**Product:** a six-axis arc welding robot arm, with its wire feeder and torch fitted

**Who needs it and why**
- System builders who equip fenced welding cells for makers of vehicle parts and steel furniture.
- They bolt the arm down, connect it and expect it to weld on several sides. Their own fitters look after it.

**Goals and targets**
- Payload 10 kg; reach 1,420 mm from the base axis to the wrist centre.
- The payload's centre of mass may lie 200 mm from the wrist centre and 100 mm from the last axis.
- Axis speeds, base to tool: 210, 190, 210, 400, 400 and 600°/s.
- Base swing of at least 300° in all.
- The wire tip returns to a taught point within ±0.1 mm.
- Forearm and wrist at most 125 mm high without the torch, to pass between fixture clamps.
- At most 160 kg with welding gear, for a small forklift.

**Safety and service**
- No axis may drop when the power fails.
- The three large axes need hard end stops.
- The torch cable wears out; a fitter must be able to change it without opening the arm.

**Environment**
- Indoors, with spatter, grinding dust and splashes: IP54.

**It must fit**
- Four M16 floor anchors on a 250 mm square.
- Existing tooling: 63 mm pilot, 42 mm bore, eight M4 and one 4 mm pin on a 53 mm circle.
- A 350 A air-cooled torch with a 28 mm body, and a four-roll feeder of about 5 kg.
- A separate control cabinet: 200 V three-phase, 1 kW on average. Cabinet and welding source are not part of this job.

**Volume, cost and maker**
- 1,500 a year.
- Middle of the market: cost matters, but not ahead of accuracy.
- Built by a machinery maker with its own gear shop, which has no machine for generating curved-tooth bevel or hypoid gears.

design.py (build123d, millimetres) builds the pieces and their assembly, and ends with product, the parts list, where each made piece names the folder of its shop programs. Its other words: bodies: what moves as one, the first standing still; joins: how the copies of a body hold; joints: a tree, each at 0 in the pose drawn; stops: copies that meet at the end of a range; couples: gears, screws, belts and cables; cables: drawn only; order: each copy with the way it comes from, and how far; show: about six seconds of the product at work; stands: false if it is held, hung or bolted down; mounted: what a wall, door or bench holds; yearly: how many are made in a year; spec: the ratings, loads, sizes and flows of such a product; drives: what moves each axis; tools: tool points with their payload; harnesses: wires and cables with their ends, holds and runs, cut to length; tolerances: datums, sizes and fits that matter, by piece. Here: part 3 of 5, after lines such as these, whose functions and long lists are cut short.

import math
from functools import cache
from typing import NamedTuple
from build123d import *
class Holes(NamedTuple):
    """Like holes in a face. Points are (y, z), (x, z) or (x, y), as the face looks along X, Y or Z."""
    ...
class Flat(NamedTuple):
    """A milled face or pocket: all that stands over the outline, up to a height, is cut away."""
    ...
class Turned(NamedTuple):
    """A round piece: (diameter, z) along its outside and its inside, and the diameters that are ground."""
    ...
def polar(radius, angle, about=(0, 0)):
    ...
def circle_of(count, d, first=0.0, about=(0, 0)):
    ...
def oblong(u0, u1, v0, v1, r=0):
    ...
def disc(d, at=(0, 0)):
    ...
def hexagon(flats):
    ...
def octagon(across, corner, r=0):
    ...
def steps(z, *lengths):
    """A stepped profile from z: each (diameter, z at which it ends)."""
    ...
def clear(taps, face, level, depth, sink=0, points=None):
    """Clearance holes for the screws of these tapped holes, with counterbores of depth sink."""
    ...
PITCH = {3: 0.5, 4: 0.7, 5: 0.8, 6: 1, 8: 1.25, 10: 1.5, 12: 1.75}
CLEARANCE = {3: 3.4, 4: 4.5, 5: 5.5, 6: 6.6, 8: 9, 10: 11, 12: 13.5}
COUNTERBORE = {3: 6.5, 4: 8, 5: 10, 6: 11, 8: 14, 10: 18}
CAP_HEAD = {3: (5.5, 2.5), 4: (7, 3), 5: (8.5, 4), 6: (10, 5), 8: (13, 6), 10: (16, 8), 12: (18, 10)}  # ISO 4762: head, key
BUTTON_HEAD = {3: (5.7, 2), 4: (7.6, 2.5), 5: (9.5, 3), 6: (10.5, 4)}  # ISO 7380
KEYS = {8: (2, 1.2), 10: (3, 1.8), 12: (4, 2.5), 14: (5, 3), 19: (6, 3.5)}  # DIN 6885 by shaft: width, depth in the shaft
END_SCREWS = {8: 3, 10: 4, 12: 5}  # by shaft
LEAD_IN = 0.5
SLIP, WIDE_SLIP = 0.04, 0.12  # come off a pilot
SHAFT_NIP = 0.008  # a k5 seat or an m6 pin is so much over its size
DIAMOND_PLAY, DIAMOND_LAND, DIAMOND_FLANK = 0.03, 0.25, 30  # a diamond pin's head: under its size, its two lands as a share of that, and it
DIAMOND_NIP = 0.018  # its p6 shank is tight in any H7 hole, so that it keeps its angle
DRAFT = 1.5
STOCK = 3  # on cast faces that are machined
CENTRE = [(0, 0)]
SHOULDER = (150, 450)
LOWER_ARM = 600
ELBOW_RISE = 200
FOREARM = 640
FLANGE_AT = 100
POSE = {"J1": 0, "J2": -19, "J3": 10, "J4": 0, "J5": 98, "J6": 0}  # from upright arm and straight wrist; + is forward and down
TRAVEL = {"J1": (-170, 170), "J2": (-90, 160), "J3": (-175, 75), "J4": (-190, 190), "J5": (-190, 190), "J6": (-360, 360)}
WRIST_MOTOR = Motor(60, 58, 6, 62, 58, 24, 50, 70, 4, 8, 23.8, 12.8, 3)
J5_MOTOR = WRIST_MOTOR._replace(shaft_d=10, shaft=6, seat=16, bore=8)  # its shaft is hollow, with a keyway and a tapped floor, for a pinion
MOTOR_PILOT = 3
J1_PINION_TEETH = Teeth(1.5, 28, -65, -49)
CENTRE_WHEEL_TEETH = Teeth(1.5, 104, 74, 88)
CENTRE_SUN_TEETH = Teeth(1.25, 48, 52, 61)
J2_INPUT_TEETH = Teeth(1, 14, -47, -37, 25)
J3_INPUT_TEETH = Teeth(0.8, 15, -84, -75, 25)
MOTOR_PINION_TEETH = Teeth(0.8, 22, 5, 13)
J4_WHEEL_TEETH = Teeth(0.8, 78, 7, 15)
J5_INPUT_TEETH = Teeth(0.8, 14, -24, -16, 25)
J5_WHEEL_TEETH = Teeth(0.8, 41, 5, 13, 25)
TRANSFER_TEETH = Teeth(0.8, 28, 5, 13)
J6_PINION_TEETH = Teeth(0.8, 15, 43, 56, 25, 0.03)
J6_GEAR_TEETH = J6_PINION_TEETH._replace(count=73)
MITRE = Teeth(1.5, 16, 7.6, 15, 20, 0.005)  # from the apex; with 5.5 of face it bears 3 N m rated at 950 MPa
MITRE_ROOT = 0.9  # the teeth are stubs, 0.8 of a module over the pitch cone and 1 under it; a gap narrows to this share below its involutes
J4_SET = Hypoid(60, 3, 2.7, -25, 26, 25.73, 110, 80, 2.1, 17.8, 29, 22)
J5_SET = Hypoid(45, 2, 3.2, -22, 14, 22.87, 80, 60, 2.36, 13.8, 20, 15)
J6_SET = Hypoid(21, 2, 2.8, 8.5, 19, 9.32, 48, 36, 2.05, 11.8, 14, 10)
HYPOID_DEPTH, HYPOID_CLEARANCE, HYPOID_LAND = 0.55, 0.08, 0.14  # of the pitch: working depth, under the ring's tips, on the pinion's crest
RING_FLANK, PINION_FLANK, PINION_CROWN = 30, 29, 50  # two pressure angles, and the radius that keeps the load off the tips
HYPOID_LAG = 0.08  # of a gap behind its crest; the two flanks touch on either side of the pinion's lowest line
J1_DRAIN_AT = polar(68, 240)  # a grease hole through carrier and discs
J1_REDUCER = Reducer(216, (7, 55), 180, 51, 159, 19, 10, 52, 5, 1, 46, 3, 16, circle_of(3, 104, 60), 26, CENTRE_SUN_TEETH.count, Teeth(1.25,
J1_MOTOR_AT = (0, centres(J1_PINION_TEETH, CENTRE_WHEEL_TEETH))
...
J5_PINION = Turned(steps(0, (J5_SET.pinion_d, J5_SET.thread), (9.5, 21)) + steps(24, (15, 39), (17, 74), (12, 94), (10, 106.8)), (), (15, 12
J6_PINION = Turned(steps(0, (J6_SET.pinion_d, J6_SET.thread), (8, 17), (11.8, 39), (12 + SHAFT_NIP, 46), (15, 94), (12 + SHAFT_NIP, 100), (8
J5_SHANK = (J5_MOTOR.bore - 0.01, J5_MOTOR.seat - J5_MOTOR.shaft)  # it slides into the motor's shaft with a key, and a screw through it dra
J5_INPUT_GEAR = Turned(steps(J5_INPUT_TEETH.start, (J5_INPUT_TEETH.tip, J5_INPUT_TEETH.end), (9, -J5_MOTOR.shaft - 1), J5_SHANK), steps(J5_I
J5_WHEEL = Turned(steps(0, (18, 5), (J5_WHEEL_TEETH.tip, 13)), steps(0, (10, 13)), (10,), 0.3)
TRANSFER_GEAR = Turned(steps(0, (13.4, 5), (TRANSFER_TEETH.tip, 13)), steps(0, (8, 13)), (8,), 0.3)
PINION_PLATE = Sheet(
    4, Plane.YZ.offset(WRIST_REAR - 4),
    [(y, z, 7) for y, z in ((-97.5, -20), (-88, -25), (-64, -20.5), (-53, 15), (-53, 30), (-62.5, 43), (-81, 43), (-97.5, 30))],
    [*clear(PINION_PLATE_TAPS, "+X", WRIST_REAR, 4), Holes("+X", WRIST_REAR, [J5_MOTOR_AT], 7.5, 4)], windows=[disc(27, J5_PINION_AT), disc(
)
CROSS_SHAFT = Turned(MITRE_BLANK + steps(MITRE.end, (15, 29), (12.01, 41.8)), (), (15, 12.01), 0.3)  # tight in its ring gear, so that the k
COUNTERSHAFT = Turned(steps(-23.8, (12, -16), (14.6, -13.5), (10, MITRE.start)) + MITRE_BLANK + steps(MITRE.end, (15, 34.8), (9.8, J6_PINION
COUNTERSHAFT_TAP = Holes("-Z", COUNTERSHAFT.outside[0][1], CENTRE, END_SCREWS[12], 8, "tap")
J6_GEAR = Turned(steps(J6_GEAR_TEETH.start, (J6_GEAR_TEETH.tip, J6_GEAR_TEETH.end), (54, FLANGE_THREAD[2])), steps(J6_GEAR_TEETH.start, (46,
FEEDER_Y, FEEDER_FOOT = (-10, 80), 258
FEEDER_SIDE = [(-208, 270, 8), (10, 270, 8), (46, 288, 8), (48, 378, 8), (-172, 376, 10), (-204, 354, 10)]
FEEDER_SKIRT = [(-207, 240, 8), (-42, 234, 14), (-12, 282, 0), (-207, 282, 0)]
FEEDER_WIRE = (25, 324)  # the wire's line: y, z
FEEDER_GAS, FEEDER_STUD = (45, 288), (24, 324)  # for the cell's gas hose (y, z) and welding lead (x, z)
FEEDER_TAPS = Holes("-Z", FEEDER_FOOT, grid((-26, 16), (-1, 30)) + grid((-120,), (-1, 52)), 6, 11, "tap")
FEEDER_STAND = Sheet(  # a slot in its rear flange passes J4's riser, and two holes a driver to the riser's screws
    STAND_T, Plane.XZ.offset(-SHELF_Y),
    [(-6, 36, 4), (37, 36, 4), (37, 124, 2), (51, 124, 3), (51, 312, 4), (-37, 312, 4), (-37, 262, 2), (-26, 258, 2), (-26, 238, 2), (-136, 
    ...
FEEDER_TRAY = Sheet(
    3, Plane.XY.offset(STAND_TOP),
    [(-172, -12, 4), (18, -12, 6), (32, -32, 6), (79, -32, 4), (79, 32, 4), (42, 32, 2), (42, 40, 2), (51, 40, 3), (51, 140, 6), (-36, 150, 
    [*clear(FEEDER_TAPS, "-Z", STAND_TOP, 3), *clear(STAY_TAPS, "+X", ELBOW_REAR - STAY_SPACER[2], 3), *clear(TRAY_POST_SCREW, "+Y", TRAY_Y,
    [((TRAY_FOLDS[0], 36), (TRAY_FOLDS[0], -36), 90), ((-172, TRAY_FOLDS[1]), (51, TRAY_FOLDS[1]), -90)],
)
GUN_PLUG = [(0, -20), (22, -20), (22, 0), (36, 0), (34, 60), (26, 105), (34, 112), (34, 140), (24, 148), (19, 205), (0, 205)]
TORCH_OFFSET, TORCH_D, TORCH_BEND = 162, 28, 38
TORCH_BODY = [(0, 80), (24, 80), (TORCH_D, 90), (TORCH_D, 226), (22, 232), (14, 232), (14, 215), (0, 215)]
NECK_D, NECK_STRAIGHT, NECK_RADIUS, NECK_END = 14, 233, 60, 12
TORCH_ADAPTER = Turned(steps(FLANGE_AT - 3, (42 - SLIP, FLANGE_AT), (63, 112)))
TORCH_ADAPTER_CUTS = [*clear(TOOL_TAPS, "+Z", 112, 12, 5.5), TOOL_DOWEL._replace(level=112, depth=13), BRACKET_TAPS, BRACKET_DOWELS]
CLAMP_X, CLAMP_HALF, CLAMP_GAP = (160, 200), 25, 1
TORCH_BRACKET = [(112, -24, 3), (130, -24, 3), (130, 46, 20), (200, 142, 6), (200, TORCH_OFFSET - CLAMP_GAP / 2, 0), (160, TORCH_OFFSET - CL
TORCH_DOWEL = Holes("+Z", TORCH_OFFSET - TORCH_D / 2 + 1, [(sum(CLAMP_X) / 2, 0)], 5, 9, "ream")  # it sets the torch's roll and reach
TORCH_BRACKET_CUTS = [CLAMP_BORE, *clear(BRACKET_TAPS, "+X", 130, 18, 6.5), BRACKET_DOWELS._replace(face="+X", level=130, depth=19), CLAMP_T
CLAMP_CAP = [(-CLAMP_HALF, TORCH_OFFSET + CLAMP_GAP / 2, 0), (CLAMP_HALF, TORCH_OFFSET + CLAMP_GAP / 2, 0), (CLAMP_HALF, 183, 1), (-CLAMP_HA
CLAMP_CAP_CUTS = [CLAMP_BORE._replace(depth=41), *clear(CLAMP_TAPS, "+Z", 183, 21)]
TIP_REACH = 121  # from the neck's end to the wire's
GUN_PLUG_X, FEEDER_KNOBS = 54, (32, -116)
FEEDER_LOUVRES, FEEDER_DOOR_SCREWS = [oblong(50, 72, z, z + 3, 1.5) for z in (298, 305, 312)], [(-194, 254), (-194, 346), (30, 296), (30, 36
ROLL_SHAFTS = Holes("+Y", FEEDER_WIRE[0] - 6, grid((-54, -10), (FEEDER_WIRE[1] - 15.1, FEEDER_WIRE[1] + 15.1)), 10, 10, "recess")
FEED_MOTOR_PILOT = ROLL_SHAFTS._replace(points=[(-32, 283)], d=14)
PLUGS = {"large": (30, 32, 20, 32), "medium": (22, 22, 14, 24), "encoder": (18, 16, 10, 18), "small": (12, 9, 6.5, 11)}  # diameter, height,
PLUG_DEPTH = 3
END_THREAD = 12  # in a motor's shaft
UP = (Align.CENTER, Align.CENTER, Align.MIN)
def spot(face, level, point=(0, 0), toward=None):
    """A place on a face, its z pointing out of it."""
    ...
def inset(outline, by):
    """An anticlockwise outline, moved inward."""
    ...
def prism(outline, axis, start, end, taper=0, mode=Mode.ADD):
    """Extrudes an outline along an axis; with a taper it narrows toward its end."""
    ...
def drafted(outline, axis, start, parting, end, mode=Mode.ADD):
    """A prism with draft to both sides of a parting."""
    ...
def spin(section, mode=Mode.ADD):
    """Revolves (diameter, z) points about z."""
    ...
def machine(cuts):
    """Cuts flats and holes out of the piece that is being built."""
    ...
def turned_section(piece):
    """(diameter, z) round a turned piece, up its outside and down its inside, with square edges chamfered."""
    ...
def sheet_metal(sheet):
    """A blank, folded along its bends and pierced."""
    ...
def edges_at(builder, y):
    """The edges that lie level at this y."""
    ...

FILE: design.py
def gussets(outline, between, draft):
    """A pair of ribs with rounded crests; they rise along y, one on each side of z = 0."""
    (x0, *_, x1), (foot, *_, crest) = (sorted(p[k] for p in outline) for k in (0, 1))
    with BuildPart() as ribs:
        prism(oblong(x0 - 5, x1 + 5, *between), "Y", foot, crest + 1, draft)
        prism(outline, "Z", 0, 2 * between[1], mode=Mode.INTERSECT)
        fillet([edge for edge in ribs.edges() if edge.bounding_box().min.Y > foot + 1 and edge.bounding_box().size.X > 0.5], RIB_BLEND)
        mirror(about=Plane.XY)
    return ribs.part


@cache
def wrist_body():
    outer, inner = WRIST_SECTION[0][0], WRIST_SECTION[1][0]
    rear, half = WRIST_REAR - STOCK, WRIST_D / 2
    with BuildPart() as body:
        drafted(oblong(WRIST_REAR, 0, 0.5 - half, half - 0.5), "Y", WRIST_WEB_Y[0], WRIST_PARTING, WRIST_WEB_Y[1])
        fillet(body.edges().filter_by(Axis.X).group_by(Axis.Y)[0] + body.edges().filter_by(Axis.X).group_by(Axis.Y)[-1], 4)
        prism(WRIST_CHANNEL, "Y", WRIST_WEB_Y[1] + 1, WRIST_Y[1] - 1, 6 * DRAFT, Mode.SUBTRACT)
        fillet(body.edges(Select.NEW).group_by(Axis.Y)[-1], RIB_BLEND)
        fillet([edge for edge in edges_at(body, WRIST_Y[1] - 1) if edge.center().X > WRIST_REAR + 1], ROOT_BLEND)
        add(gussets(WRIST_GUSSET, WRIST_GUSSET_Z, 7 * DRAFT))
        with BuildPart():
            prism(WRIST_SECTION, "X", rear, WRIST_BOLT_X + STOCK)
            drafted(oblong(rear, WRIST_BOLT_X + STOCK, -52, 52), "Y", outer, WRIST_PARTING, inner, Mode.INTERSECT)
        with BuildPart():
            prism(WRIST_SECTION, "X", rear, WRIST_BOSS_X + STOCK)
            prism(oblong(rear, WRIST_BOSS_X + STOCK, -52, 52), "Y", WRIST_PARTING, outer, DRAFT, Mode.INTERSECT)
        drafted(disc(WRIST_D + 0.6), "Y", WRIST_Y[0] - STOCK, WRIST_PARTING, WRIST_Y[1] + STOCK)
        with BuildPart() as rib:
            prism(WRIST_RIB, "Y", WRIST_PARTING, outer, DRAFT)
            fillet(rib.edges().group_by(Axis.Y)[0].filter_by(Axis.X), 8)
        for end in (outer, inner):
            prism(disc(64), "Y", WRIST_PARTING, end, -2 * DRAFT, Mode.SUBTRACT)
    return body.part


def make_wrist_housing():
    with BuildPart() as housing:
        add(wrist_body())
        machine(WRIST_CUTS)
    return housing.part


@cache
def yoke_body():
    back = YOKE_Y[0] - STOCK
    with BuildPart() as body:
        prism(YOKE_SECTION, "X", YOKE_RING[0] - 2, YOKE_RING[1] + 6)
        prism(oblong(YOKE_RING[0] - 1, YOKE_RING[1] + 5, -60, 60), "Y", back, 50, DRAFT, Mode.INTERSECT)
        with BuildPart(mode=Mode.SUBTRACT):
            prism(oblong(YOKE_RING[0] - 4, YOKE_RING[1] + 8, -YOKE_WAIST[1], YOKE_WAIST[1]), "Y", 36, 50, -4 * DRAFT)
            prism(disc(YOKE_WAIST[0]), "X", 0, FLANGE_AT, mode=Mode.SUBTRACT)
        with BuildPart() as cheek:
            prism(YOKE_CHEEK, "Y", back, YOKE_Y[1], DRAFT)
            fillet(cheek.edges().group_by(Axis.Y)[-1].sort_by(Axis.X)[:-1], 2.5)
        add(gussets(YOKE_GUSSET, YOKE_GUSSET_Z, DRAFT))
        with BuildPart() as pads:
            prism(YOKE_PAD, "Y", YOKE_Y[1] - 1, YOKE_PAD_Y, DRAFT)
            fillet(pads.edges().group_by(Axis.Y)[-1], 1.5)
            mirror(about=Plane.XY)
        fillet([edge for edge in edges_at(body, YOKE_Y[1]) if abs(edge.center().Z) < YOKE_GUSSET_Z[0] + RIB_BLEND and edge.center().X > 0], ROOT_BLEND)
        prism(disc(J5_BEARING[0] + 2 * STOCK), "Y", back, J5_BEARING_Y - STOCK, DRAFT)
    return body.part


def make_wrist_yoke():
    with BuildPart() as yoke:
        add(yoke_body())
        around_hub = spin(steps(YOKE_Y[0], (J5_BEARING[0], -70), (180, YOKE_Y[0])), Mode.PRIVATE)
        add(spot("+Y", 0) * around_hub, mode=Mode.SUBTRACT)
        machine([*YOKE_CUTS, J6_DOWELS])
    return yoke.part


# ---------------------------------------------------------------- features of shafts and gears


def key_length(seat):
    return min(2 * ((seat - 1.5) // 2), 10) if seat < 15 else 2 * ((seat - 5) // 2)


def end_features(shaft, bearing_width=0):
    """The keyway in a shaft's last step, beyond any bearing there, and the tapped hole for the screw that holds its gear."""
    (seat, start), (_, end) = shaft.outside[-2:]
    d = round(seat)
    return [key_seat(d, start + bearing_width, end), Holes("+Z", end, CENTRE, END_SCREWS[d], 8.5 if d < 12 else 11, "tap")]


def key_seat(d, start, end):
    (width, depth), middle, half = KEYS[d], (start + end) / 2, key_length(end - start) / 2
    return Flat("+X", d / 2 - depth, oblong(-width / 2, width / 2, middle - half, middle + half, width / 2), depth)


def key_slot(gear):
    """The open slot in an input gear's sleeve that takes the motor's key."""
    (d, floor), (outer, end) = gear.inside[-2], gear.outside[-1]
    width = KEYS[d][0]
    return Flat("+X", d / 2 - 1, oblong(-width / 2, width / 2, floor + 2, end + width, width / 2), (outer - d) / 2 + 1)


def keyway_reach(d):
    return d / 2 + KEYS[d][0] - KEYS[d][1] + 0.2


def broach(gear):
    d, start = gear.inside[0]
    prism(oblong(0, keyway_reach(d), -KEYS[d][0] / 2, KEYS[d][0] / 2), "Z", start, gear.inside[-1][1], mode=Mode.SUBTRACT)


def half_tooth(teeth, r):
    """Half the angle, in degrees, that an involute tooth takes at a radius."""
    angle = math.radians(teeth.pressure)
    roll = math.acos(min(teeth.module * teeth.count / 2 * math.cos(angle) / r, 1))
    return math.degrees((math.pi / 2 - teeth.backlash) / teeth.count + math.tan(angle) - angle - math.tan(roll) + roll)


def gear_face(teeth):
    """An involute wheel's outline, a tooth on +x."""
    m, count, pressure = teeth.module, teeth.count, teeth.pressure
    root, tip = m * (count / 2 - 1.25), teeth.tip / 2
    foot = max(m * count / 2 * math.cos(math.radians(pressure)), root)
    foot = root if foot - root < 0.05 else foot
    radii = (foot, 0.6 * foot + 0.4 * tip, tip)
    halves, edges = [half_tooth(teeth, r) for r in radii], []
    for a in (360 * k / count for k in range(count)):
        for side in (-1, 1):
            edges.append(Edge.make_three_point_arc(*(polar(r, a + side * h) for r, h in zip(radii, halves))))
            if foot > root:
                edges.append(Edge.make_line(polar(root, a + side * halves[0]), polar(foot, a + side * halves[0])))
        edges.append(Edge.make_line(polar(tip, a - halves[2]), polar(tip, a + halves[2])))
        edges.append(Edge.make_line(polar(root, a + halves[0]), polar(root, a + 360 / count - halves[0])))
    return Face(Wire(edges))


def hob(teeth):
    gaps = Face(Wire.make_circle(teeth.tip / 2 + 1), [gear_face(teeth).outer_wire()])
    extrude(Pos(0, 0, teeth.start) * gaps, teeth.end - teeth.start, (0, 0, 1), mode=Mode.SUBTRACT)


def ring_gap(gears, count, aside=0):
    """Points on the involute along the middle of a ring's tooth gap, or on one beside it, run out past both edges of the teeth."""
    base = math.copysign(gears.base, gears.offset)
    first, last = (math.sqrt((d / 2) ** 2 - base**2) + run_out for d, run_out in ((gears.ring_bore, -2), (gears.ring_d, 2)))
    reaches = [first + (last - first) * k / (count - 1) for k in range(count)]
    return [Vector(x + aside, base).rotate(Axis.Z, math.degrees((x - gears.tip_at - HYPOID_LAG) / base)) for x in reaches]


def cut_ring_teeth(gears):
    half, top = (gears.gap + 0.05) * math.tan(math.radians(RING_FLANK)), gears.top + 0.05
    rails = [[p + Vector(0, 0, z) for p in ring_gap(gears, 9, aside)] for aside, z in ((half, top), (-half, top), (0, gears.top - gears.gap))]
    gap = Solid.make_loft([Wire.make_polygon(vee) for vee in zip(*rails)])
    for first in range(3):
        add([gap.rotate(Axis.Z, 360 * k / gears.teeth) for k in range(first, gears.teeth, 3)], mode=Mode.SUBTRACT)


def thread_depth(gears):
    return (HYPOID_DEPTH + HYPOID_CLEARANCE) * gears.pitch

def half_groove(gears, down):
    """Half the width of a pinion's groove, so far below the crest."""
    angle = math.radians(PINION_FLANK)
    crown = down * (HYPOID_DEPTH * gears.pitch - down) / (2 * PINION_CROWN * math.cos(angle) ** 3)
    return (1 - HYPOID_LAND) * gears.pitch / 2 - down * math.tan(angle) - crown


def cut_pinion_thread(gears):
    """A crest lies on +x at the tip."""
    p, lead, r, depth = gears.pitch, gears.pitch * gears.starts, gears.pinion_d / 2, thread_depth(gears)
    flanks = [Edge.make_three_point_arc(*((r - down, 0, side * half_groove(gears, down)) for down in (-0.2, depth / 2, depth))) for side in (1, -1)]
    section = Face(Wire([*flanks, *(Edge.make_line(flanks[0] @ end, flanks[1] @ end) for end in (0, 1))]))
    turn = Solid.sweep(section, Edge.make_helix(lead, lead, r, lefthand=gears.offset < 0), is_frenet=True)
    for k in range(-gears.starts - 1, math.ceil(gears.thread / p) + 1):
        add(Pos(0, 0, (k + 0.5) * p) * turn, mode=Mode.SUBTRACT)


def mitre_flank(count):
    """One flank of a mitre gear's gap on the back cone: its root, and points up the involute. The gap lies on +x."""
    wheel = MITRE._replace(count=MITRE.count * math.sqrt(2))
    cone = wheel.module * wheel.count / 2
    foot, tip = cone * math.cos(math.radians(wheel.pressure)), cone + 0.9 * wheel.module
    radii = [cone - wheel.module, *(foot + (tip - foot) * k / count for k in range(count + 1))]
    halves = [(180 / wheel.count - half_tooth(wheel, r)) * (1 if r >= foot else MITRE_ROOT) for r in radii]
    return [Vector(*polar(r / math.sqrt(2), half * math.sqrt(2)), (2 * cone - r) / math.sqrt(2)) for r, half in zip(radii, halves)]


def cut_mitre_teeth():
    ends = []
    for share in (0.55, 1.08):
        flanks = [[Vector(p.X, side * p.Y, p.Z) * share for p in mitre_flank(6)] for side in (1, -1)]
        ends.append(Wire([*(edge for flank in flanks for edge in (Edge.make_line(*flank[:2]), Edge.make_spline(flank[1:]))), *(Edge.make_line(flanks[0][k], flanks[1][k]) for k in (0, -1))]))
    gap = Solid.make_loft(ends, ruled=True)
    add([gap.rotate(Axis.Z, 360 * k / MITRE.count) for k in range(MITRE.count)], mode=Mode.SUBTRACT)


def turned(piece, cuts=()):
    with BuildPart() as part:
        spin(turned_section(piece))
        machine(cuts)
    return part.part


def keyed_gear(blank, teeth):
    with BuildPart() as gear:
        spin(turned_section(blank))
        hob(teeth)
        broach(blank)
    return gear.part


def input_gear(blank, teeth):
    with BuildPart() as gear:
        spin(turned_section(blank))
        hob(teeth)
        machine([key_slot(blank)])
    return gear.part


def hypoid_pinion(blank, gears):
    with BuildPart() as head:
        spin([(0, 0), *(p for p in turned_section(blank) if p[0] and p[1] <= gears.thread), (0, gears.thread)])
        cut_pinion_thread(gears)
    with BuildPart() as pinion:
        spin([(0, gears.thread), blank.outside[2], *(p for p in turned_section(blank) if p[1] > gears.thread)])
        machine(end_features(blank))
        add(head.part)
    return pinion.part


def milled(outline, axis, start, end, cuts):
    with BuildPart() as part:
        prism(outline, axis, start, end)
        machine(cuts)
    return part.part


# ---------------------------------------------------------------- gears and shafts


def make_centre_gear():
    with BuildPart() as gear:
        spin(turned_section(CENTRE_GEAR))
        hob(CENTRE_SUN_TEETH)
    return gear.part


def make_centre_wheel():
    with BuildPart() as wheel:
        spin(turned_section(CENTRE_WHEEL))
        hob(CENTRE_WHEEL_TEETH)
    return wheel.part


def make_j6_gear():
    with BuildPart() as gear:
        spin(turned_section(J6_GEAR))
        hob(J6_GEAR_TEETH)
    return gear.part


def make_j4_ring_gear():
    with BuildPart() as ring:
        spin(turned_section(J4_RING))
        machine(J4_RING_CUTS)
        cut_ring_teeth(J4_SET)
    return ring.part


def make_j5_ring_gear():
    with BuildPart() as ring:
        spin(turned_section(J5_RING))
        machine(J5_RING_CUTS)
        cut_ring_teeth(J5_SET)
    return ring.part


def make_j6_ring_gear():
    with BuildPart() as ring:
        spin(turned_section(J6_RING))
        broach(J6_RING)
        cut_ring_teeth(J6_SET)
    return ring.part


def make_cross_shaft():
    with BuildPart() as shaft:
        spin(turned_section(CROSS_SHAFT))
        machine(end_features(CROSS_SHAFT))
        cut_mitre_teeth()
    return shaft.part


def make_countershaft():
    with BuildPart() as shaft:
        spin(turned_section(COUNTERSHAFT))
        machine([COUNTERSHAFT_TAP])
        hob(J6_PINION_TEETH)
        cut_mitre_teeth()
    return shaft.part


def make_countershaft_cap():
    with BuildPart() as cap:
        spin(turned_section(COUNTERSHAFT_CAP))
        prism(COUNTERSHAFT_CAP_EARS, "Z", YOKE_REAR - 5, 0, mode=Mode.INTERSECT)
        machine(COUNTERSHAFT_CAP_CUTS)
    return cap.part


def make_j6_bearing_housing():
    with BuildPart() as housing:
        spin(turned_section(J6_HOUSING))
        prism(J6_HOUSING_EAR, "Z", 50, 80, mode=Mode.INTERSECT)
        machine([*J6_HOUSING_CUTS, J6_EAR_DOWELS])
    return housing.part


def make_j1_pinion():
    return input_gear(J1_PINION, J1_PINION_TEETH)


def make_j2_input_gear():
    return input_gear(J2_INPUT_GEAR, J2_INPUT_TEETH)


def make_j3_input_gear():
    return input_gear(J3_INPUT_GEAR, J3_INPUT_TEETH)


def make_motor_pinion():
    return keyed_gear(MOTOR_PINION, MOTOR_PINION_TEETH)


def make_j4_wheel():
    return keyed_gear(J4_WHEEL, J4_WHEEL_TEETH)


def make_j5_wheel():
    return keyed_gear(J5_WHEEL, J5_WHEEL_TEETH)


def make_transfer_gear():
    return keyed_gear(TRANSFER_GEAR, TRANSFER_TEETH)


J5_INPUT_KEYWAY = key_seat(J5_MOTOR.bore, -J5_MOTOR.shaft, J5_SHANK[1])


def make_j5_input_gear():
    with BuildPart() as gear:
        spin(turned_section(J5_INPUT_GEAR))
        hob(J5_INPUT_TEETH)
        machine([J5_INPUT_KEYWAY])
    return gear.part


def make_j4_hypoid_pinion():
    return hypoid_pinion(J4_PINION, J4_SET)


def make_j5_hypoid_pinion():
    return hypoid_pinion(J5_PINION, J5_SET)


def make_j6_hypoid_pinion():
    return hypoid_pinion(J6_PINION, J6_SET)


DRIVE_SHAFT_KEYWAY = key_seat(8, J6_CASE_FLOOR, J6_CASE_FLOOR + 13)


def make_drive_shaft():
    return turned(DRIVE_SHAFT, [DRIVE_SHAFT_KEYWAY, *end_features(DRIVE_SHAFT, SHAFT_BEARING[2])])


# ---------------------------------------------------------------- turned, milled and sheet pieces


def make_cable_tube():
    return turned(CABLE_TUBE, CABLE_TUBE_CUTS)


def make_cable_riser():
    return turned(CABLE_RISER, CABLE_RISER_CUTS)


def make_j4_hub():
    return turned(J4_HUB, J4_HUB_CUTS)


def make_j4_pipe():
    return turned(J4_PIPE)


def make_j4_retainer():
    return turned(J4_RETAINER, J4_RETAINER_CUTS)


def make_j4_rear_cover():
    return turned(J4_COVER, J4_COVER_CUTS)


def make_j5_retainer():
    return turned(J5_RETAINER, J5_RETAINER_CUTS)


def make_j5_seal_sleeve():
    return turned(J5_SEAL_SLEEVE)


def make_wrist_cover():
    return turned(WRIST_COVER, WRIST_COVER_CUTS)


def make_j6_seal_ring():
    return turned(J6_SEAL_RING, J6_SEAL_RING_CUTS)


def make_tool_flange():
    return turned(TOOL_FLANGE, [TOOL_TAPS, TOOL_DOWEL])


def make_flange_nut():
    return turned(FLANGE_NUT, FLANGE_NUT_CUTS)


def make_torch_adapter():
    return turned(TORCH_ADAPTER, TORCH_ADAPTER_CUTS)


def make_j4_motor_plate():
    with BuildPart() as plate:
        prism(J4_PLATE, "Z", J4_PLATE_Z, ELBOW_SOLE)
        prism(J4_PLATE_BOSS, "Z", ELBOW_SOLE, ELBOW_SOLE + J4_BOSS_HEIGHT)
        machine(J4_PLATE_CUTS)
    return plate.part


def make_wrist_gear_case():
    return milled(WRIST_SECTION, "X", FOREARM_END, WRIST_SEAM, WRIST_CASE_CUTS)


def make_j6_gear_case():
    return milled(J6_CASE, "X", *J6_CASE_X, J6_CASE_CUTS)


def make_stop_plate():
    return milled(STOP_PLATE, "Y", STOP_Y - STOP_T, STOP_Y, STOP_PLATE_CUTS)


def make_torch_bracket():
    return milled(TORCH_BRACKET, "Y", -CLAMP_HALF, CLAMP_HALF, TORCH_BRACKET_CUTS)


def make_torch_clamp_cap():
    return milled(CLAMP_CAP, "X", *CLAMP_X, CLAMP_CAP_CUTS)


def make_floor_plate():
    return sheet_metal(FLOOR_PLATE)


def make_clip_bracket():
    return sheet_metal(CLIP_BRACKET)


def make_battery_gasket():
    return sheet_metal(BATTERY_GASKET)


def make_panel_gasket():
    return sheet_metal(PANEL_GASKET)


def make_connector_plate():
    return sheet_metal(CONNECTOR_PLATE)


def make_arm_cover():
    return sheet_metal(ARM_COVER)


def make_j2_thrust_ring():
    return sheet_metal(J2_THRUST_RING)


def make_j3_thrust_ring():
    return sheet_metal(J3_THRUST_RING)


def make_j4_pinion_plate():
    return sheet_metal(J4_PINION_PLATE)


def make_j4_ring_shim():
    return sheet_metal(J4_RING_SHIM)


def make_j5_ring_shim():
    return sheet_metal(J5_RING_SHIM)


def make_elbow_bracket():
    return sheet_metal(ELBOW_BRACKET)


def make_motor_cover():
    return sheet_metal(MOTOR_COVER)


def make_hatch_gasket():
    return sheet_metal(HATCH_GASKET)


def make_hatch_cover():
    return sheet_metal(HATCH_COVER)


def make_cable_finger():
    return sheet_metal(CABLE_FINGER)


def make_pinion_plate():
    return sheet_metal(PINION_PLATE)


def make_feeder_stand():
    return sheet_metal(FEEDER_STAND)


def make_feeder_tray():
    return sheet_metal(FEEDER_TRAY)


def make_encoder_board():
    return milled(oblong(-BOARD_SIZE[0] / 2, BOARD_SIZE[0] / 2, -BOARD_SIZE[1] / 2, BOARD_SIZE[1] / 2), "Z", 0, BOARD_SIZE[2], [Holes("+Z", BOARD_SIZE[2], BOARD_HOLES, 3.2, BOARD_SIZE[2])])


# ---------------------------------------------------------------- bought: servo motors, flange on z = 0, shaft toward -z, sockets toward +x


def sockets(motor):
    """The power and the encoder socket: (plug size, height of its mouth over the axis, side, z)."""
    if motor.square == WRIST_MOTOR.square:
        return [("small", motor.square / 2, -7, motor.length - 14), ("small", motor.square / 2, 7, motor.length + 9)]
    return [("large" if motor.square > 100 else "medium", motor.body / 2 + 8, -9, motor.length - 19), ("encoder", motor.cap_d / 2 + 3, 11, motor.length + 15)]


def socket(size, mouth, side, z, wall):
    d = PLUGS[size][0]
    prism(oblong(side - d / 2, side + d / 2, z - d / 2, z + d / 2, d / 6), "X", wall, mouth)
    prism(disc(d - 4, (side, z)), "X", mouth - PLUG_DEPTH, mouth, mode=Mode.SUBTRACT)


def make_motor_stator(motor):
    body, length, journal = motor.body, motor.length, motor.shaft_d + 4.1
    with BuildPart() as stator:
        prism(octagon(motor.square, motor.square / 12, 1), "Z", 0, motor.flange)
        prism(disc(motor.pilot - SLIP), "Z", -MOTOR_PILOT, 0)
        for size, start, end in ((body, motor.flange, 0.25 * length), (body - 2, 0.25 * length, 0.66 * length), (body, 0.66 * length, length)):
            prism(octagon(size, 0.293 * size, 2), "Z", start, end)
        socket(*sockets(motor)[0], body / 2 - 5)
        spin([(0, -MOTOR_PILOT), *steps(-MOTOR_PILOT, (journal, 0.2 * length), (0.5 * body + 1, 0.62 * length), (journal, 0.7 * length), (0.76 * body, length)), (0, length)], Mode.SUBTRACT)
        machine([Holes("+Z", motor.flange, circle_of(4, motor.circle, 45), CLEARANCE[motor.screw], motor.flange)])
    return stator.part


def end_thread(motor):
    """Where the tapped hole in a motor's shaft begins and ends."""
    start = (motor.seat if motor.bore else 0) - motor.shaft
    return start, start + END_THREAD


def make_motor_rotor(motor):
    body, length, journal, shoulder = motor.body, motor.length, motor.shaft_d + 4, motor.seat - motor.shaft
    with BuildPart() as rotor:
        spin([(0, -motor.shaft), *steps(-motor.shaft, (journal, 0.22 * length), (0.5 * body, 0.6 * length), (journal, 0.76 * length), (0.6 * body, 0.79 * length), (journal, length + 4), (0.4 * body, length + 5)), (0, length + 5)])
        if motor.bore:
            width = KEYS[motor.bore][0]
            prism(disc(motor.bore), "Z", -motor.shaft, shoulder, mode=Mode.SUBTRACT)
            prism(oblong(0, keyway_reach(motor.bore), -width / 2, width / 2), "Z", -motor.shaft, shoulder, mode=Mode.SUBTRACT)
        else:
            key = key_seat(motor.shaft_d, -motor.shaft, shoulder)
            spin(steps(-motor.shaft, (motor.shaft_d, shoulder), (journal + 1, -motor.shaft)), Mode.SUBTRACT)
            prism(key.outline, "X", key.level, key.level + KEYS[motor.shaft_d][0])
        prism(disc(motor.end_screw), "Z", *end_thread(motor), mode=Mode.SUBTRACT)
    return rotor.part


def make_motor_brake(motor):
    """Pressure plate and coil, with the rotor's friction disc between them."""
    body, length, bore = motor.body, motor.length, motor.shaft_d + 6
    with BuildPart() as brake:
        spin([(0.76 * body, length), (0.76 * body, 0.7 * length), *steps(0.7 * length, (bore, 0.76 * length - 0.2), (0.6 * body + 2, 0.79 * length + 0.2), (bore, length))])
    return brake.part


def make_motor_encoder(motor):
    """The reader and its board, over the rotor's code disc."""
    d, length = 0.4 * motor.body, motor.length
    with BuildPart() as encoder:
        spin([(0, length + 6), (d + 2, length + 6), (d + 2, length), *steps(length, (d + 8, length + 11), (d + 16, length + 12.6), (d / 2, length + 15)), (0, length + 15)])
    return encoder.part


def make_motor_cap(motor):
    d, start, end = motor.cap_d, motor.length, motor.length + motor.cap
    with BuildPart() as cap:
        prism(octagon(d, 0.293 * d, d / 8), "Z", start, end - 4, 3)
        chamfer(cap.edges().group_by(Axis.Z)[-1], d / 24)
        prism(octagon(0.76 * d, 0.22 * d, d / 8), "Z", end - 4, end, 15)
        prism(octagon(d - 10, 0.293 * (d - 10), d / 10), "Z", start, end - 7, 3, Mode.SUBTRACT)
        socket(*sockets(motor)[1], d / 2 - 6)
        prism(oblong(0.06 * d, 0.24 * d, -0.22 * d, 0.22 * d, 1), "Z", end - 0.5, end, mode=Mode.SUBTRACT)
        machine([Holes("+Z", end, circle_of(4, 0.84 * d, 45), d / 14, 6, "recess")])
    return cap.part


def make_plug(size):
    """An angled plug; the cable leaves toward +x."""
    d, height, outlet, reach = PLUGS[size]
    with BuildPart() as plug:
        spin(turned_section(Turned(steps(-PLUG_DEPTH, (d - 4, 0), (d, height / 4), (d - 2, height)), edge=0.6)))
        prism(disc(outlet, (0, height - outlet / 2 - 1)), "X", 0, reach)
    return plug.part


# ---------------------------------------------------------------- bought: cycloidal reducers; needle and main bearings are drawn as part of what they run on


def main_races(reducer, d):
    """The two main bearings, as ridges on a diameter."""
    heights = ((reducer.flange[0] + reducer.plate) / 2, reducer.length - 4.5)
    return [[(d, z - 2.5), (d + 5, z), (d, z + 2.5)] for z in heights]


def make_reducer_case(reducer):
    (low, high), bore, (points, thread, grip) = reducer.flange, reducer.hub + 1, reducer.case_screws
    end, first, last = max(high + 6, reducer.length + 0.5), reducer.plate, reducer.plate + 2 * reducer.disc + 1.5
    front, back = main_races(reducer, reducer.hub + 0.1)
    inside = [(reducer.hub + 0.1, low), *front, *steps(first, (bore, last)), *back, (reducer.hub + 0.1, reducer.length - 1), (reducer.hub + 5, reducer.length - 1), (reducer.hub + 5, end)]
    inside[4:6] = [(reducer.hub + 0.1, first), *inside[4:6], (reducer.hub + 0.1, last)]
    outside = steps(low, (reducer.d, high - grip - 1), (reducer.d - 1, high - grip), (reducer.d, high), (reducer.spigot - WIDE_SLIP, high + 1.8), (reducer.spigot - 3, high + 4.5), (reducer.spigot - WIDE_SLIP, end))
    with BuildPart() as case:
        spin(outside + inside[::-1])
        machine(clear(Holes("-Z", low, points, thread, 0), "-Z", low, high - low, high - low - grip))
        with Locations((0, 0, first)), PolarLocations(bore / 2, reducer.pins):
            Cylinder(reducer.pin_d / 2, last - first, align=UP)
    return case.part


def make_reducer_carrier(reducer):
    hub, top, (points, thread, depth) = reducer.hub - SLIP, reducer.plate + 2 * reducer.disc + 2, reducer.carrier_screws
    front, back = main_races(reducer, hub)
    with BuildPart() as carrier:
        spin([(reducer.bore, 0), (hub, 0), *front, (hub, reducer.plate - 0.2), (hub - 8, reducer.plate - 0.2), (hub - 8, reducer.plate + 0.4), (reducer.bore, reducer.plate + 0.4)])
        with Locations(*[(*at, reducer.plate) for at in reducer.posts]):
            Cylinder(reducer.post_d / 2, top - reducer.plate, align=UP)
        spin([(reducer.bore, top - 0.9), (hub - 8, top - 0.9), (hub - 8, top), (hub, top), *back, (hub, reducer.length), (reducer.bore, reducer.length)])
        machine([Holes("-Z", 0, points, thread, depth, "recess"), Holes("+Z", reducer.length, circle_of(reducer.cranks, 2 * reducer.crank_radius), reducer.journal + 0.08, reducer.length - 4, "recess")])
        if reducer is J1_REDUCER:
            machine([Holes("+Z", reducer.length, CENTRE, *CENTRE_BEARING[1:], "recess"), Holes("+Z", reducer.length, CENTRE, 60, 8, "recess"), Holes("-Z", 0, CENTRE, J1_SEAL[1], J1_SEAL[2] + 2, "recess")])
            machine([Holes("-Z", 0, [J1_DRAIN_AT], 6, reducer.length)])
        else:
            machine([Holes("-Z", 0, *reducer.dowels, "recess")])
    return carrier.part

def make_reducer_crank(reducer):
    with BuildPart() as crank:
        prism(disc(reducer.journal), "Z", 5, reducer.planet.start)
        for k, side in enumerate((1, -1)):
            start = reducer.plate + 0.5 + k * (reducer.disc + 0.5)
            prism(disc(reducer.journal + 7, (side * reducer.throw, 0)), "Z", start, start + reducer.disc)
        extrude(Pos(0, 0, reducer.planet.start) * gear_face(reducer.planet), reducer.planet.end - reducer.planet.start, (0, 0, 1))
    return crank.part


def make_reducer_disc(reducer, side):
    """A cycloid disc with one lobe fewer than the case has pins."""
    radius, throw, count, lobe = (reducer.hub + 1) / 2, side * reducer.throw, reducer.pins, []
    for t in (360 / (count - 1) * k / 16 for k in range(17)):
        normal = (Vector(polar(radius, t)) - Vector(polar(throw * count, count * t))).normalized()
        lobe.append(Vector(polar(radius, t)) - Vector(polar(throw, count * t)) - normal * (reducer.pin_d / 2 + 0.05))
    rim = Wire([Edge.make_spline(lobe).rotate(Axis.Z, 360 * k / (count - 1)) for k in range(count - 1)])
    with BuildPart() as wheel:
        extrude(Face(rim), reducer.disc, (0, 0, 1))
        for points, d in ((CENTRE, reducer.bore + 3), (reducer.posts, reducer.post_d + 3), (circle_of(reducer.cranks, 2 * reducer.crank_radius), reducer.journal + 7.08)):
            machine([Holes("-Z", 0, points, d, reducer.disc, "recess")])
        if reducer is J1_REDUCER:
            machine([Holes("-Z", 0, [J1_DRAIN_AT], 8, reducer.disc)])
    return wheel.part


# ---------------------------------------------------------------- bought: standard parts


def make_bearing_ring(size, outer):
    """The rolling elements are drawn as a ridge on the inner ring"""
    bore, d, width = size
    seam, ridge = 0.55 * bore + 0.45 * d + 0.08 * outer, min(width / 4, (d - bore) / 8)
    back, chamfered = (d, d - 0.6) if outer else (bore, bore + 0.6)
    with BuildPart() as ring:
        spin([(chamfered, 0), (seam, 0), (seam, width / 2 - ridge), (seam + 2 * ridge, width / 2), (seam, width / 2 + ridge), (seam, width), (chamfered, width), (back, width - 0.3), (back, 0.3)])
    return ring.part


def make_ball_bearing_ring(size, outer):
    """The balls count as part of the outer ring"""
    bore, d, width = size
    seam = bore + 0.32 * (d - bore)
    return turned(Turned(steps(0, (d, width)), steps(0, (seam + 0.5, width)), edge=0.3)) if outer else make_washer(bore, seam, width)


def taper_race(z):
    """The diameter of the cup's raceway, so far from its back."""
    return TAPER_CUP[0] + 2 * z * math.tan(math.radians(TAPER_CUP[2]))


def make_taper_cup():
    width = TAPER_CUP[1]
    return turned(Turned(steps(0, (TAPER_BEARING[1], width)), [(taper_race(z), z) for z in (0, width)]))


def make_taper_cone():
    """The rollers and their cage count as part of the cone"""
    bore, _, width = TAPER_BEARING
    ends = (1.5, TAPER_CUP[1])
    return turned(Turned([*steps(0, (bore + 7, ends[0])), *((taper_race(z) - 0.08, z) for z in ends), *steps(ends[1], (bore + 12, width))], steps(0, (bore, width))))


def make_wave_spring():
    """Three waves."""
    bore, d, strip, height = WAVE_SPRING
    wave = (height + WAVE_SPRING_NIP - strip) / 2
    rims = [Edge.make_spline([(*polar(size / 2, a), wave + polar(wave, 3 * a)[0]) for a in range(0, 360, 10)], periodic=True) for size in (bore, d)]
    with BuildPart() as spring:
        extrude(Face.make_surface_from_curves(*rims), strip, (0, 0, 1))
    return spring.part


def make_needle_bearing():
    """The needles count as part of the drawn cup"""
    (bore, d, width), (count, needle) = NEEDLE_BEARING, NEEDLES
    with BuildPart() as cup:
        spin(turned_section(Turned(steps(0, (d, width)), steps(0, (bore + 0.8, 1), (bore + 2 * needle - 0.2, width - 1), (bore + 0.8, width)))))
        with Locations((0, 0, width / 2)), PolarLocations((bore + needle + SLIP) / 2, count):
            Cylinder(needle / 2, width - 3)
    return cup.part


def make_lip_seal(size):
    """Its open side, toward +z, faces the grease."""
    bore, d, width = size
    section = [(0.93, 0), (1, 0.1), (1, 1), (0.75, 1), (0.72, 0.3), (0.4, 0.3), (0.42, 0.92), (0.25, 0.92), (0, 0.72), (0, 0.62), (0.2, 0.28), (0.2, 0)]
    with BuildPart() as seal:
        spin([(bore + u * (d - bore), v * width) for u, v in section])
    return seal.part


def make_o_ring(bore, cord):
    with BuildPart() as ring:
        Torus((bore + cord) / 2, cord / 2)
    return ring.part


def make_screw(kind, d, length):
    """Cap: ISO 4762. Button: ISO 7380. Plug: DIN 906."""
    shank = [(0, -length), (d - 0.8, -length), (d, 0.4 - length), (d, 0)]
    head, key = {"Cap": CAP_HEAD, "Button": BUTTON_HEAD, "Plug": {d: (d, d / 2)}}[kind][d]
    crown = {"Cap": [(head, 0), (head, 0.9 * d), (0.9 * head, d), (0, d)], "Button": [(head, 0), (head, 0.08 * d), (0.88 * head, 0.26 * d), (0.55 * head, 0.55 * d), (0, 0.55 * d)], "Plug": [(0, 0)]}[kind]
    top = crown[-1][1]
    with BuildPart() as screw:
        spin(shank + crown)
        prism(hexagon(key), "Z", top - (0.35 if kind == "Button" else 0.55) * d, top, mode=Mode.SUBTRACT)
    return screw.part


def make_washer(bore, d, thickness):
    return turned(Turned(steps(0, (d, thickness)), steps(0, (bore, thickness)), edge=0))


def make_hexagon_post(thread, flats, length, stud=0):
    """A nut or a stand-off; with a stud it is tapped from the top only."""
    with BuildPart() as post:
        prism(hexagon(flats), "Z", 0, length)
        prism(disc(thread), "Z", length - 12 if stud else 0, length, mode=Mode.SUBTRACT)
        if stud:
            prism(disc(thread), "Z", -stud, 0)
    return post.part


def make_dowel(d, length):
    return turned(Turned(steps(0, (d, length))))


def make_diamond_pin(d, length, shank):
    """Its head bears on two lands, toward y, and is relieved toward x."""
    head, land, lean = d - DIAMOND_PLAY, DIAMOND_LAND * d, math.tan(math.radians(DIAMOND_FLANK))
    waist = (land + math.sqrt(head**2 - land**2) * lean) / 2
    with BuildPart() as pin:
        spin(turned_section(Turned(steps(0, (d + DIAMOND_NIP, shank), (head, length)), edge=LEAD_IN)))
        with BuildSketch(Plane.XY.offset(shank)) as flats:
            Circle(d)
            Polygon((waist, 0), (0, waist / lean), (-waist, 0), (0, -waist / lean), mode=Mode.SUBTRACT)
        extrude(flats.sketch, length - shank, mode=Mode.SUBTRACT)
    return pin.part


def make_pull_dowel(d):
    length, thread, depth = PULL_DOWEL
    return turned(Turned(steps(0, (d + SHAFT_NIP, length))), [Holes("+Z", length, CENTRE, thread, depth, "tap")])


def make_stop_pin():
    d, length, _, wall = STOP_PIN
    with BuildPart() as pin:
        spin([(d - 2 * wall, 0), (d - 1.5, 0), (d + STOP_PIN_NIP, 3), (d + STOP_PIN_NIP, length - 3), (d - 1.5, length), (d - 2 * wall, length)])
        prism(oblong(-1, 1, 0, d), "Z", 0, length, mode=Mode.SUBTRACT)
    return pin.part


def make_key(width, length):
    """DIN 6885 A."""
    with BuildPart() as key:
        with BuildSketch():
            SlotOverall(length, width)
        extrude(amount=width)
        chamfer(key.faces().sort_by(Axis.Z)[0].edges() + key.faces().sort_by(Axis.Z)[-1].edges(), 0.2)
    return key.part


def make_buffer():
    d, height, thread, grip = BUFFER
    return turned(Turned(steps(0, (d, height)), steps(0, (thread + 0.4, grip), (COUNTERBORE[thread], height)), edge=1))


def make_cable_guide():
    (bore, length, collar, thick), seat = CABLE_GUIDE, CABLE_WAY
    with BuildPart() as guide:
        spin([(bore, 0), (bore + 1, -2), (bore + 4, -thick), (collar, -thick), (collar, 0), (seat, 0), (seat, length - 1), (seat - 1, length), (bore + 2, length), (bore, length - 2)])
    return guide.part


def make_cable_gland(bundle):
    """Body, cap nut and the compound that is poured round the wires are drawn as one"""
    (thread, _, length), (flats, collar, height) = CABLE_GLAND, GLAND_BODY
    with BuildPart() as gland:
        spin([(0, -length), *steps(-length, (thread, height - 4)), (thread - 6, height), (0, height)])
        for start, end in ((0, collar), (2 * collar, height - 6)):
            prism(hexagon(flats), "Z", start, end)
        spin([(0, -length), *steps(-length, (thread - 6, collar), (bundle, height - 3)), (bundle + 4, height), (0, height)], Mode.SUBTRACT)
    return gland.part


def make_drain_plug():
    """Its head lies under the plate and its lip over it; a sintered filter in it lets water out and no dust in."""
    (hole, head, height), top = DRAIN_PLUG, FLOOR_PLATE.thickness
    return turned(Turned([*steps(-height, (head, 0), (hole, top), (hole + 1.2, top + 0.5)), (hole - 0.6, top + 1.5)], edge=0.1), [Holes("+Z", top + 1.5, CENTRE, hole - 3, top + 2.5, "recess"), Holes("-Z", -height, CENTRE, hole - 3, 1, "recess")])


def make_core_plug():
    d, height, wall, _ = CORE_PLUG
    with BuildPart() as plug:
        spin([(0, 0), (d - 2, 0), (d - 0.2, 1), (d + CORE_PLUG_NIP, 2), (d + CORE_PLUG_NIP, height), (d - 2 * wall, height), (d - 2 * wall, wall + 0.5), (d - 2 * wall - 1, wall), (0, wall)])
    return plug.part


def clip_centre(d):
    return d / 2 + CLIP_REACH, d / 2 + CLIP_BAND


def make_cable_clip(d):
    """Its screw at the origin, the cable along y."""
    with BuildPart() as clip:
        prism(disc(d + 2 * CLIP_BAND, clip_centre(d)), "Y", -CLIP_WIDTH / 2, CLIP_WIDTH / 2)
        prism([(-6, -6, 5), (clip_centre(d)[0] - 1, -6, 0), (clip_centre(d)[0] - 1, 6, 0), (-6, 6, 5)], "Z", 0, 2)
        prism(disc(d, clip_centre(d)), "Y", -CLIP_WIDTH, CLIP_WIDTH, mode=Mode.SUBTRACT)
        machine([Holes("+Z", 2, CENTRE, 5.3, 2)])
    return clip.part


# ---------------------------------------------------------------- bought: connector, batteries, feeder, torch


def make_robot_connector():
    """A size 16 B bulkhead housing with its power and signal modules; the panel's face is z = 0."""
    width, length, height = SOCKET_SIZE
    with BuildPart() as housing:
        prism(oblong(-width / 2, width / 2, -length / 2, length / 2, 4), "Z", 0, SOCKET_FLANGE)
        prism(oblong(-width / 2, width / 2, -47, 47, 5), "Z", SOCKET_FLANGE, height)
        prism(oblong(-17.5, 17.5, -43, 43, 2), "Z", SOCKET_FLANGE, height, mode=Mode.SUBTRACT)
        for middle in (-20, 20):
            prism(oblong(-16, 16, middle - 18, middle + 18, 2), "Z", -12, height - 10)
            prism(disc(6, (middle * 1.5, 16)), "X", -width / 2 - 3, -width / 2)
            prism(disc(6, (middle * 1.5, 16)), "X", width / 2, width / 2 + 3)
        machine([Holes("-Z", 0, SOCKET_HOLES, CLEARANCE[4], SOCKET_FLANGE, "recess")])
    return housing.part


def make_battery_box():
    width, length, height = BATTERY_BOX
    with BuildPart() as box:
        prism(oblong(-width / 2, width / 2, -length / 2, length / 2, 3), "Z", 0, height)
        prism(oblong(-CELL[0], CELL[0], -CELL[1], CELL[1]), "Z", height - CELL[0], height, mode=Mode.SUBTRACT)
        prism(disc(16), "Z", -6, 0)
        machine([Holes(face, level, BATTERY_HOLES, 4, BATTERY_THREAD, "recess") for face, level in (("-Z", 0), ("+Z", height))])
    return box.part


def make_battery_lid():
    width, length, height = BATTERY_BOX
    return milled(oblong(-width / 2, width / 2, -length / 2, length / 2, 3), "Z", height, height + 2, [Holes("+Z", height + 2, BATTERY_HOLES, 4.5, 2)])


def make_cell():
    return turned(Turned(steps(0, (CELL[0], CELL[1] - 1.5), (7, CELL[1]))))


def make_feeder_case():
    (far, near), (y, z) = FEEDER_Y, FEEDER_WIRE
    with BuildPart() as case:
        prism(FEEDER_SIDE, "Y", far, near)
        fillet(case.edges().group_by(Axis.Y)[0] + case.edges().group_by(Axis.Y)[-1], 5)
        prism(inset(FEEDER_SIDE, 3), "Y", far + 3, near - 3, mode=Mode.SUBTRACT)
        prism(oblong(-172, 4, far + 6, near - 6), "Z", 265, 275, mode=Mode.SUBTRACT)
        prism(oblong(-160, -48, 306, 348, 6), "Y", near - 1, near, mode=Mode.SUBTRACT)  # the door's panel
        prism(FEEDER_SKIRT, "Y", near - 5.5, near)
        with BuildPart() as bulge:
            prism(disc(76, (near - 24, 270)), "X", -176, -54)
            fillet(bulge.edges().filter_by(GeomType.CIRCLE), 14)
            prism(oblong(-180, -50, 236, 304), "Y", near - 2, near + 20, mode=Mode.INTERSECT)
        prism(oblong(-186, -184.5, 278, 366), "Y", near - 1, near, mode=Mode.SUBTRACT)
        for louvre in FEEDER_LOUVRES:
            prism(louvre, "X", 40, 50, mode=Mode.SUBTRACT)
        head = make_screw("Button", 4, 2)
        add([spot("+Y", near, at) * head for at in FEEDER_DOOR_SCREWS])
        machine([Holes("+X", 52, [(y, z)], 40, 12, "recess"), Holes("-X", -212, [(y, z)], 16, 12, "recess"), Holes("-X", -212, [FEEDER_GAS], 8, 12, "recess"), Holes("-Y", far, [FEEDER_STUD], 10, 4, "recess"), Holes("+Z", 386, [(x, y - 8) for x in FEEDER_KNOBS], 10, 14, "recess")])
    return case.part


def make_feeder_drive():
    """Insulating foot, drive plate, gun bush, wire inlet, pressure knobs, gas valve with its inlet, current stud and top plate."""
    (far, near), (y, z) = FEEDER_Y, FEEDER_WIRE
    with BuildPart() as drive:
        prism(oblong(-176, 30, far, near - 6, 6), "Z", FEEDER_FOOT, 270)
        prism([(-168, 270, 0), (0, 270, 0), (0, 290, 0), (40, 300, 4), (40, 370, 4), (-168, 366, 4)], "Y", y - 16, y - 6)
        prism(disc(40, (y, z)), "X", 20, GUN_PLUG_X)
        prism(disc(GUN_PLUG[1][0], (y, z)), "X", GUN_PLUG_X - 20, GUN_PLUG_X, mode=Mode.SUBTRACT)
        prism(disc(16, (y, z)), "X", -222, -80)
        for x, top, d in zip(FEEDER_KNOBS, (420, 408), (18, 16)):
            prism(disc(10, (x, y - 8)), "Z", 360, 385)
            prism(disc(d, (x, y - 8)), "Z", 385, top, 3)
        prism(oblong(-168, -146, 30, 60, 4), "Z", 270, 300)
        prism(disc(8, FEEDER_GAS), "X", -222, -160)
        prism(disc(10, FEEDER_STUD), "Y", far - 16, y - 12)
        prism(oblong(-172, -20, far + 6, near - 6, 8), "Z", 377.5, 383, 30)
        machine([FEEDER_TAPS._replace(kind="recess"), ROLL_SHAFTS, FEED_MOTOR_PILOT])
    return drive.part


def make_feeder_motor():
    y, z = FEEDER_WIRE
    with BuildPart() as motor:
        prism(oblong(-72, -2, 274, 292, 6), "Y", y - 6, y + 44)
        prism(disc(44, (y + 26, 299)), "X", -142, -71)
        prism(disc(FEED_MOTOR_PILOT.d, *FEED_MOTOR_PILOT.points), "Y", y - 16, y - 6)
    return motor.part


def make_feed_rolls():
    y, z = FEEDER_WIRE
    with BuildPart() as rolls:
        prism(oblong(-62, -2, z - 22, z + 22, 6), "Y", y - 6, y - 5)
        roll = spin([(0, -10), (10, -10), (10, 1.5), (30, 1.5), (30, 5.3), (28.6, 6), (30, 6.7), (30, 11), (14, 11), (14, 16), (0, 16)], Mode.PRIVATE)
        add([spot("+Y", y - 6, at) * roll for at in ROLL_SHAFTS.points])
    return rolls.part


def make_gun_plug():
    with BuildPart() as plug:
        spin(GUN_PLUG)
    return plug.part


def make_torch_body():
    with BuildPart() as body:
        spin(TORCH_BODY)
        machine([Holes("-Y", -TORCH_D / 2, [(0, TORCH_DOWEL.points[0][0])], TORCH_DOWEL.d, 5, "recess")])
    return body.part


def make_torch_neck():
    """It bends toward -y."""
    with BuildPart() as neck:
        with BuildLine(Plane.YZ):
            straight = Line((0, TORCH_BODY[-1][1]), (0, NECK_STRAIGHT))
            bend = JernArc(straight @ 1, (0, 1), NECK_RADIUS, TORCH_BEND)
            PolarLine(bend @ 1, NECK_END, 90 + TORCH_BEND)
        with BuildSketch(Plane.XY.offset(TORCH_BODY[-1][1])):
            Circle(NECK_D / 2)
            Circle(3, mode=Mode.SUBTRACT)
        sweep()
    return neck.part


def make_gas_diffuser():
    return turned(Turned(steps(0, (17, 4), (20, 26), (15, 46), (11, 62)), steps(0, (6, 62))))


def make_contact_tip():
    """With 15 mm of wire standing out."""
    return turned(Turned([*steps(54, (6, 62), (8, 98)), (5, 106), (1.2, 106), (1.2, TIP_REACH)], edge=0))


def make_gas_nozzle():
    return turned(Turned([(19, 26), (19, 92), (16, 108)], [(15, 26), (15, 92), (13, 108)]))


# ---------------------------------------------------------------- parts list

YELLOW, DARK, BLACK, RED = "#ffdf00 paint", "#15303d paint", "black paint", "#d41c14 plastic"
A356, ALLOY, GEAR_STEEL, SHAFT_STEEL, SHEET_STEEL, PLATE = "aluminium A356", "aluminium 6061-T6", "case-hardening steel 16MnCr5", "alloy steel 42CrMo4", "steel DC01", "mild steel S235"
MADE = [
    ("cast iron", DARK, ["Base"]),
    ("ductile iron", YELLOW, ["Turret"]),
    (A356, YELLOW, ["Lower arm", "Elbow housing", "Forearm", "Wrist housing", "Wrist yoke"]),
    (GEAR_STEEL, "ground steel", ["Centre gear", "Centre wheel", "J1 pinion", "J2 input gear", "J3 input gear", "Motor pinion", "J4 wheel", "J5 input gear", "J5 wheel", "Transfer gear", "J6 gear", "Cross shaft", "Countershaft"]),
    (GEAR_STEEL, "ground steel", ["J4 hypoid pinion", "J5 hypoid pinion", "J6 hypoid pinion", "J4 ring gear", "J5 ring gear", "J6 ring gear"]),
    (SHAFT_STEEL, "ground steel", ["J4 hub", "Drive shaft", "J5 seal sleeve"]),
    (SHAFT_STEEL, "blackened steel", ["Tool flange"]),
    ("steel C45", "blackened steel", ["Cable tube", "J4 pipe", "Flange nut"]),
    ("steel C45", DARK, ["Stop plate"]),
    (ALLOY, YELLOW, ["J4 retainer", "J4 rear cover", "J5 retainer", "Wrist cover", "Wrist gear case", "Countershaft cap"]),
    (ALLOY, "aluminium", ["J4 motor plate", "J6 gear case"]),
    (ALLOY, BLACK, ["J6 bearing housing", "J6 seal ring", "Torch adapter", "Torch bracket", "Torch clamp cap"]),
    (PLATE, DARK, ["Floor plate", "Connector plate"]),
    (PLATE, YELLOW, ["Feeder stand", "Elbow bracket"]),
    ("steel C45", "zinc steel", ["J2 thrust ring", "J3 thrust ring", "J4 pinion plate", "Pinion plate"]),
    ("stainless steel 304", "steel", ["J4 ring shim", "J5 ring shim"]),
    (PLATE, BLACK, ["Feeder tray"]),
    (SHEET_STEEL, YELLOW, ["Arm cover", "Motor cover", "Hatch cover"]),
    (SHEET_STEEL, "zinc steel", ["Cable finger"]),
    ("rubber NBR", "black rubber", ["Panel gasket"]),
    ("foam", "black rubber", ["Hatch gasket", "Battery gasket"]),
    ("FR4", "green plastic", ["Encoder board"]),
    (ALLOY, BLACK, ["Cable riser"]),
    (PLATE, "zinc steel", ["Clip bracket"]),
]
PIECES = {name: {"folder": name.lower().replace(" ", "_"), "material": material, "finish": finish} for material, finish, names in MADE for name in names}
SHAPES, PLACES, BODIES, JOINS, JOINTS, COUPLES, SPINDLES = {}, {}, {"base": []}, [], [], [], {}


def bought(name, sold_as, shape, material=None, finish=None, grams=None, threads=None, flexible=False):
    entry = {"bought": sold_as, "material": material, "finish": finish, "grams": grams, "threads": threads, "flexible": flexible}
    PIECES[name], SHAPES[name] = {key: value for key, value in entry.items() if value}, shape
    return name


def threads(d, points, start, end, male=False, pitch=None):
    return [{"male": male, "d": d, "pitch": pitch or PITCH[d], "from": [*at, start], "to": [*at, end]} for at in points]


PIECES["Tool flange"]["threads"] = threads(FLANGE_THREAD[0], CENTRE, *FLANGE_THREAD[2:], True, FLANGE_THREAD[1])
PIECES["Flange nut"]["threads"] = threads(FLANGE_THREAD[0], CENTRE, FLANGE_NUT.inside[0][1], J6_BEARING_X, False, FLANGE_THREAD[1])
PIECES["Cable riser"]["threads"] = threads(CABLE_GLAND[0], CENTRE, *RISER_THREAD, False, CABLE_GLAND[1])

# ---------------------------------------------------------------- frames and joints

BASE = Rot(0, 0, 180)
TURRET = BASE * Rot(0, 0, POSE["J1"])
ARM = TURRET * Pos(SHOULDER[0], 0, SHOULDER[1]) * Rot(0, POSE["J2"], 0)
ELBOW = ARM * Pos(0, 0, LOWER_ARM) * Rot(0, POSE["J3"], 0)
J4_CASE = ELBOW * Pos(0, 0, ELBOW_RISE)
FORE = J4_CASE * Rot(POSE["J4"], 0, 0)
WRIST = FORE * Pos(FOREARM, 0, 0)
YOKE = WRIST * Rot(0, POSE["J5"], 0)
TOOL = YOKE * Rot(POSE["J6"], 0, 0)
ALONG_X, ALONG_Y, OVER = spot("+X", 0), spot("+Y", 0), Rot(180, 0, 0)


def up(z):
    return Pos(0, 0, z)


def point(frame, x=0.0, y=0.0, z=0.0):
    return [round(v, 4) for v in (frame * Pos(x, y, z)).position]


def way(frame, x=0.0, y=0.0, z=0.0):
    return [round(v, 6) for v in (frame * Pos(x, y, z)).position - frame.position]


def hinge(name, on, moves, frame):
    JOINTS.append({"name": name, "type": "hinge", "on": on, "moves": moves, "at": point(frame), "axis": way(frame, z=1)})
    SPINDLES[name] = frame
    if name in TRAVEL:
        JOINTS[-1]["range"] = [limit - POSE[name] for limit in TRAVEL[name]]
    return frame


def sense(a, b):
    return round(Vector(way(a, z=1)).dot(Vector(way(b, z=1))))


def bearing_to(frame, other):
    there = (frame.inverse() * other).position
    return math.degrees(math.atan2(there.Y, there.X))


def in_mesh(frame, count, mate, mate_count):
    """Turns a wheel about its axis until its teeth lie in its mate's gaps."""
    phase = 0.5 - sense(frame, mate) * bearing_to(mate, frame) * mate_count / 360
    return frame * Rot(0, 0, (bearing_to(frame, mate) - phase * 360 / count) % (360 / count))


def follower(name, on, frame, drive, ratio, between, **more):
    COUPLES.append({"follows": name, "drive": drive, "ratio": ratio, "between": between, **more})
    return hinge(name, on, name, frame)


def spur(name, on, frame, teeth, drive, mate, mate_teeth, between):
    frame = in_mesh(frame, teeth.count, mate, mate_teeth.count)
    return follower(name, on, frame, drive, -sense(frame, SPINDLES[drive]) * mate_teeth.count / teeth.count, between)


def hypoid(axis, on, ring, gears, drive):
    frame = ring * spot("+X", gears.tip_at, (gears.offset, gears.height), "-Z")
    return follower(f"{axis} pinion", on, frame, drive, sense(ring, SPINDLES[drive]) * gears.teeth / gears.starts, [f"{axis} hypoid pinion-1", f"{axis} ring gear-1"])


def cranks(axis, reducer, frame, carrier_body, case_turns):
    """The discs orbit once, and the cranks turn once, for each pin that passes."""
    ratio = reducer.pins * case_turns * sense(frame, SPINDLES[axis])
    turn, first, lead = Rot(0, 0, ratio * POSE[axis]), f"{axis} crank 1", f"{axis} reducer disc A-1"
    drivers = [(axis, -ratio, f"{axis} reducer {'case' if case_turns > 0 else 'carrier'}-1"), (f"{axis} disc A", 1, lead)]
    for k, at in enumerate(circle_of(reducer.cranks, 2 * reducer.crank_radius), 1):
        hinge(f"{axis} crank {k}", carrier_body, f"{axis} crank {k}", frame * Pos(*at) * turn)
    for k, (letter, side, (drive, rate, driver)) in enumerate(zip("AB", (1, -1), drivers)):
        place = SPINDLES[first] * Pos(side * reducer.throw, 0, reducer.plate + 0.5 + k * (reducer.disc + 0.5)) * turn.inverse()
        follower(f"{axis} disc {letter}", first, place, drive, rate, [f"{axis} reducer disc {letter}-1", driver], unit=True)
    COUPLES.extend({"follows": f"{axis} crank {k + 1}", "drive": f"{axis} disc A", "ratio": -1, "between": [f"{axis} reducer crank-{k + 1}", lead], "unit": True} for k in range(reducer.cranks))
    return SPINDLES[first]


def sun(name, on, frame, axis, reducer, crank, gear, on_case):
    """The gear that drives a reducer's cranks; seen from the case it gains the carrier's turn."""
    frame = in_mesh(frame, reducer.sun, crank, reducer.planet.count)
    ratio = -sense(frame, crank) * (reducer.planet.count / reducer.sun + on_case / reducer.pins)
    return follower(name, on, frame, f"{axis} crank 1", ratio, [gear, f"{axis} reducer crank-1"])


J1_UNIT = hinge("J1", "base", "turret", BASE * up(J1_FACE))
J2_UNIT = hinge("J2", "turret", "lower arm", ARM * spot("+Y", J2_FACE))
J3_UNIT = hinge("J3", "lower arm", "elbow", ELBOW * spot("+Y", J3_FACE)) * OVER
hinge("J4", "elbow", "forearm", FORE * spot("+X", J4_BEARING_X))
hinge("J5", "forearm", "yoke", YOKE * spot("+Y", J5_BEARING_Y))
hinge("J6", "yoke", "flange", TOOL * spot("+X", 66))

J1_MOUNT = TURRET * spot("+Z", J1_PAD_Z, J1_MOTOR_AT, "-X")
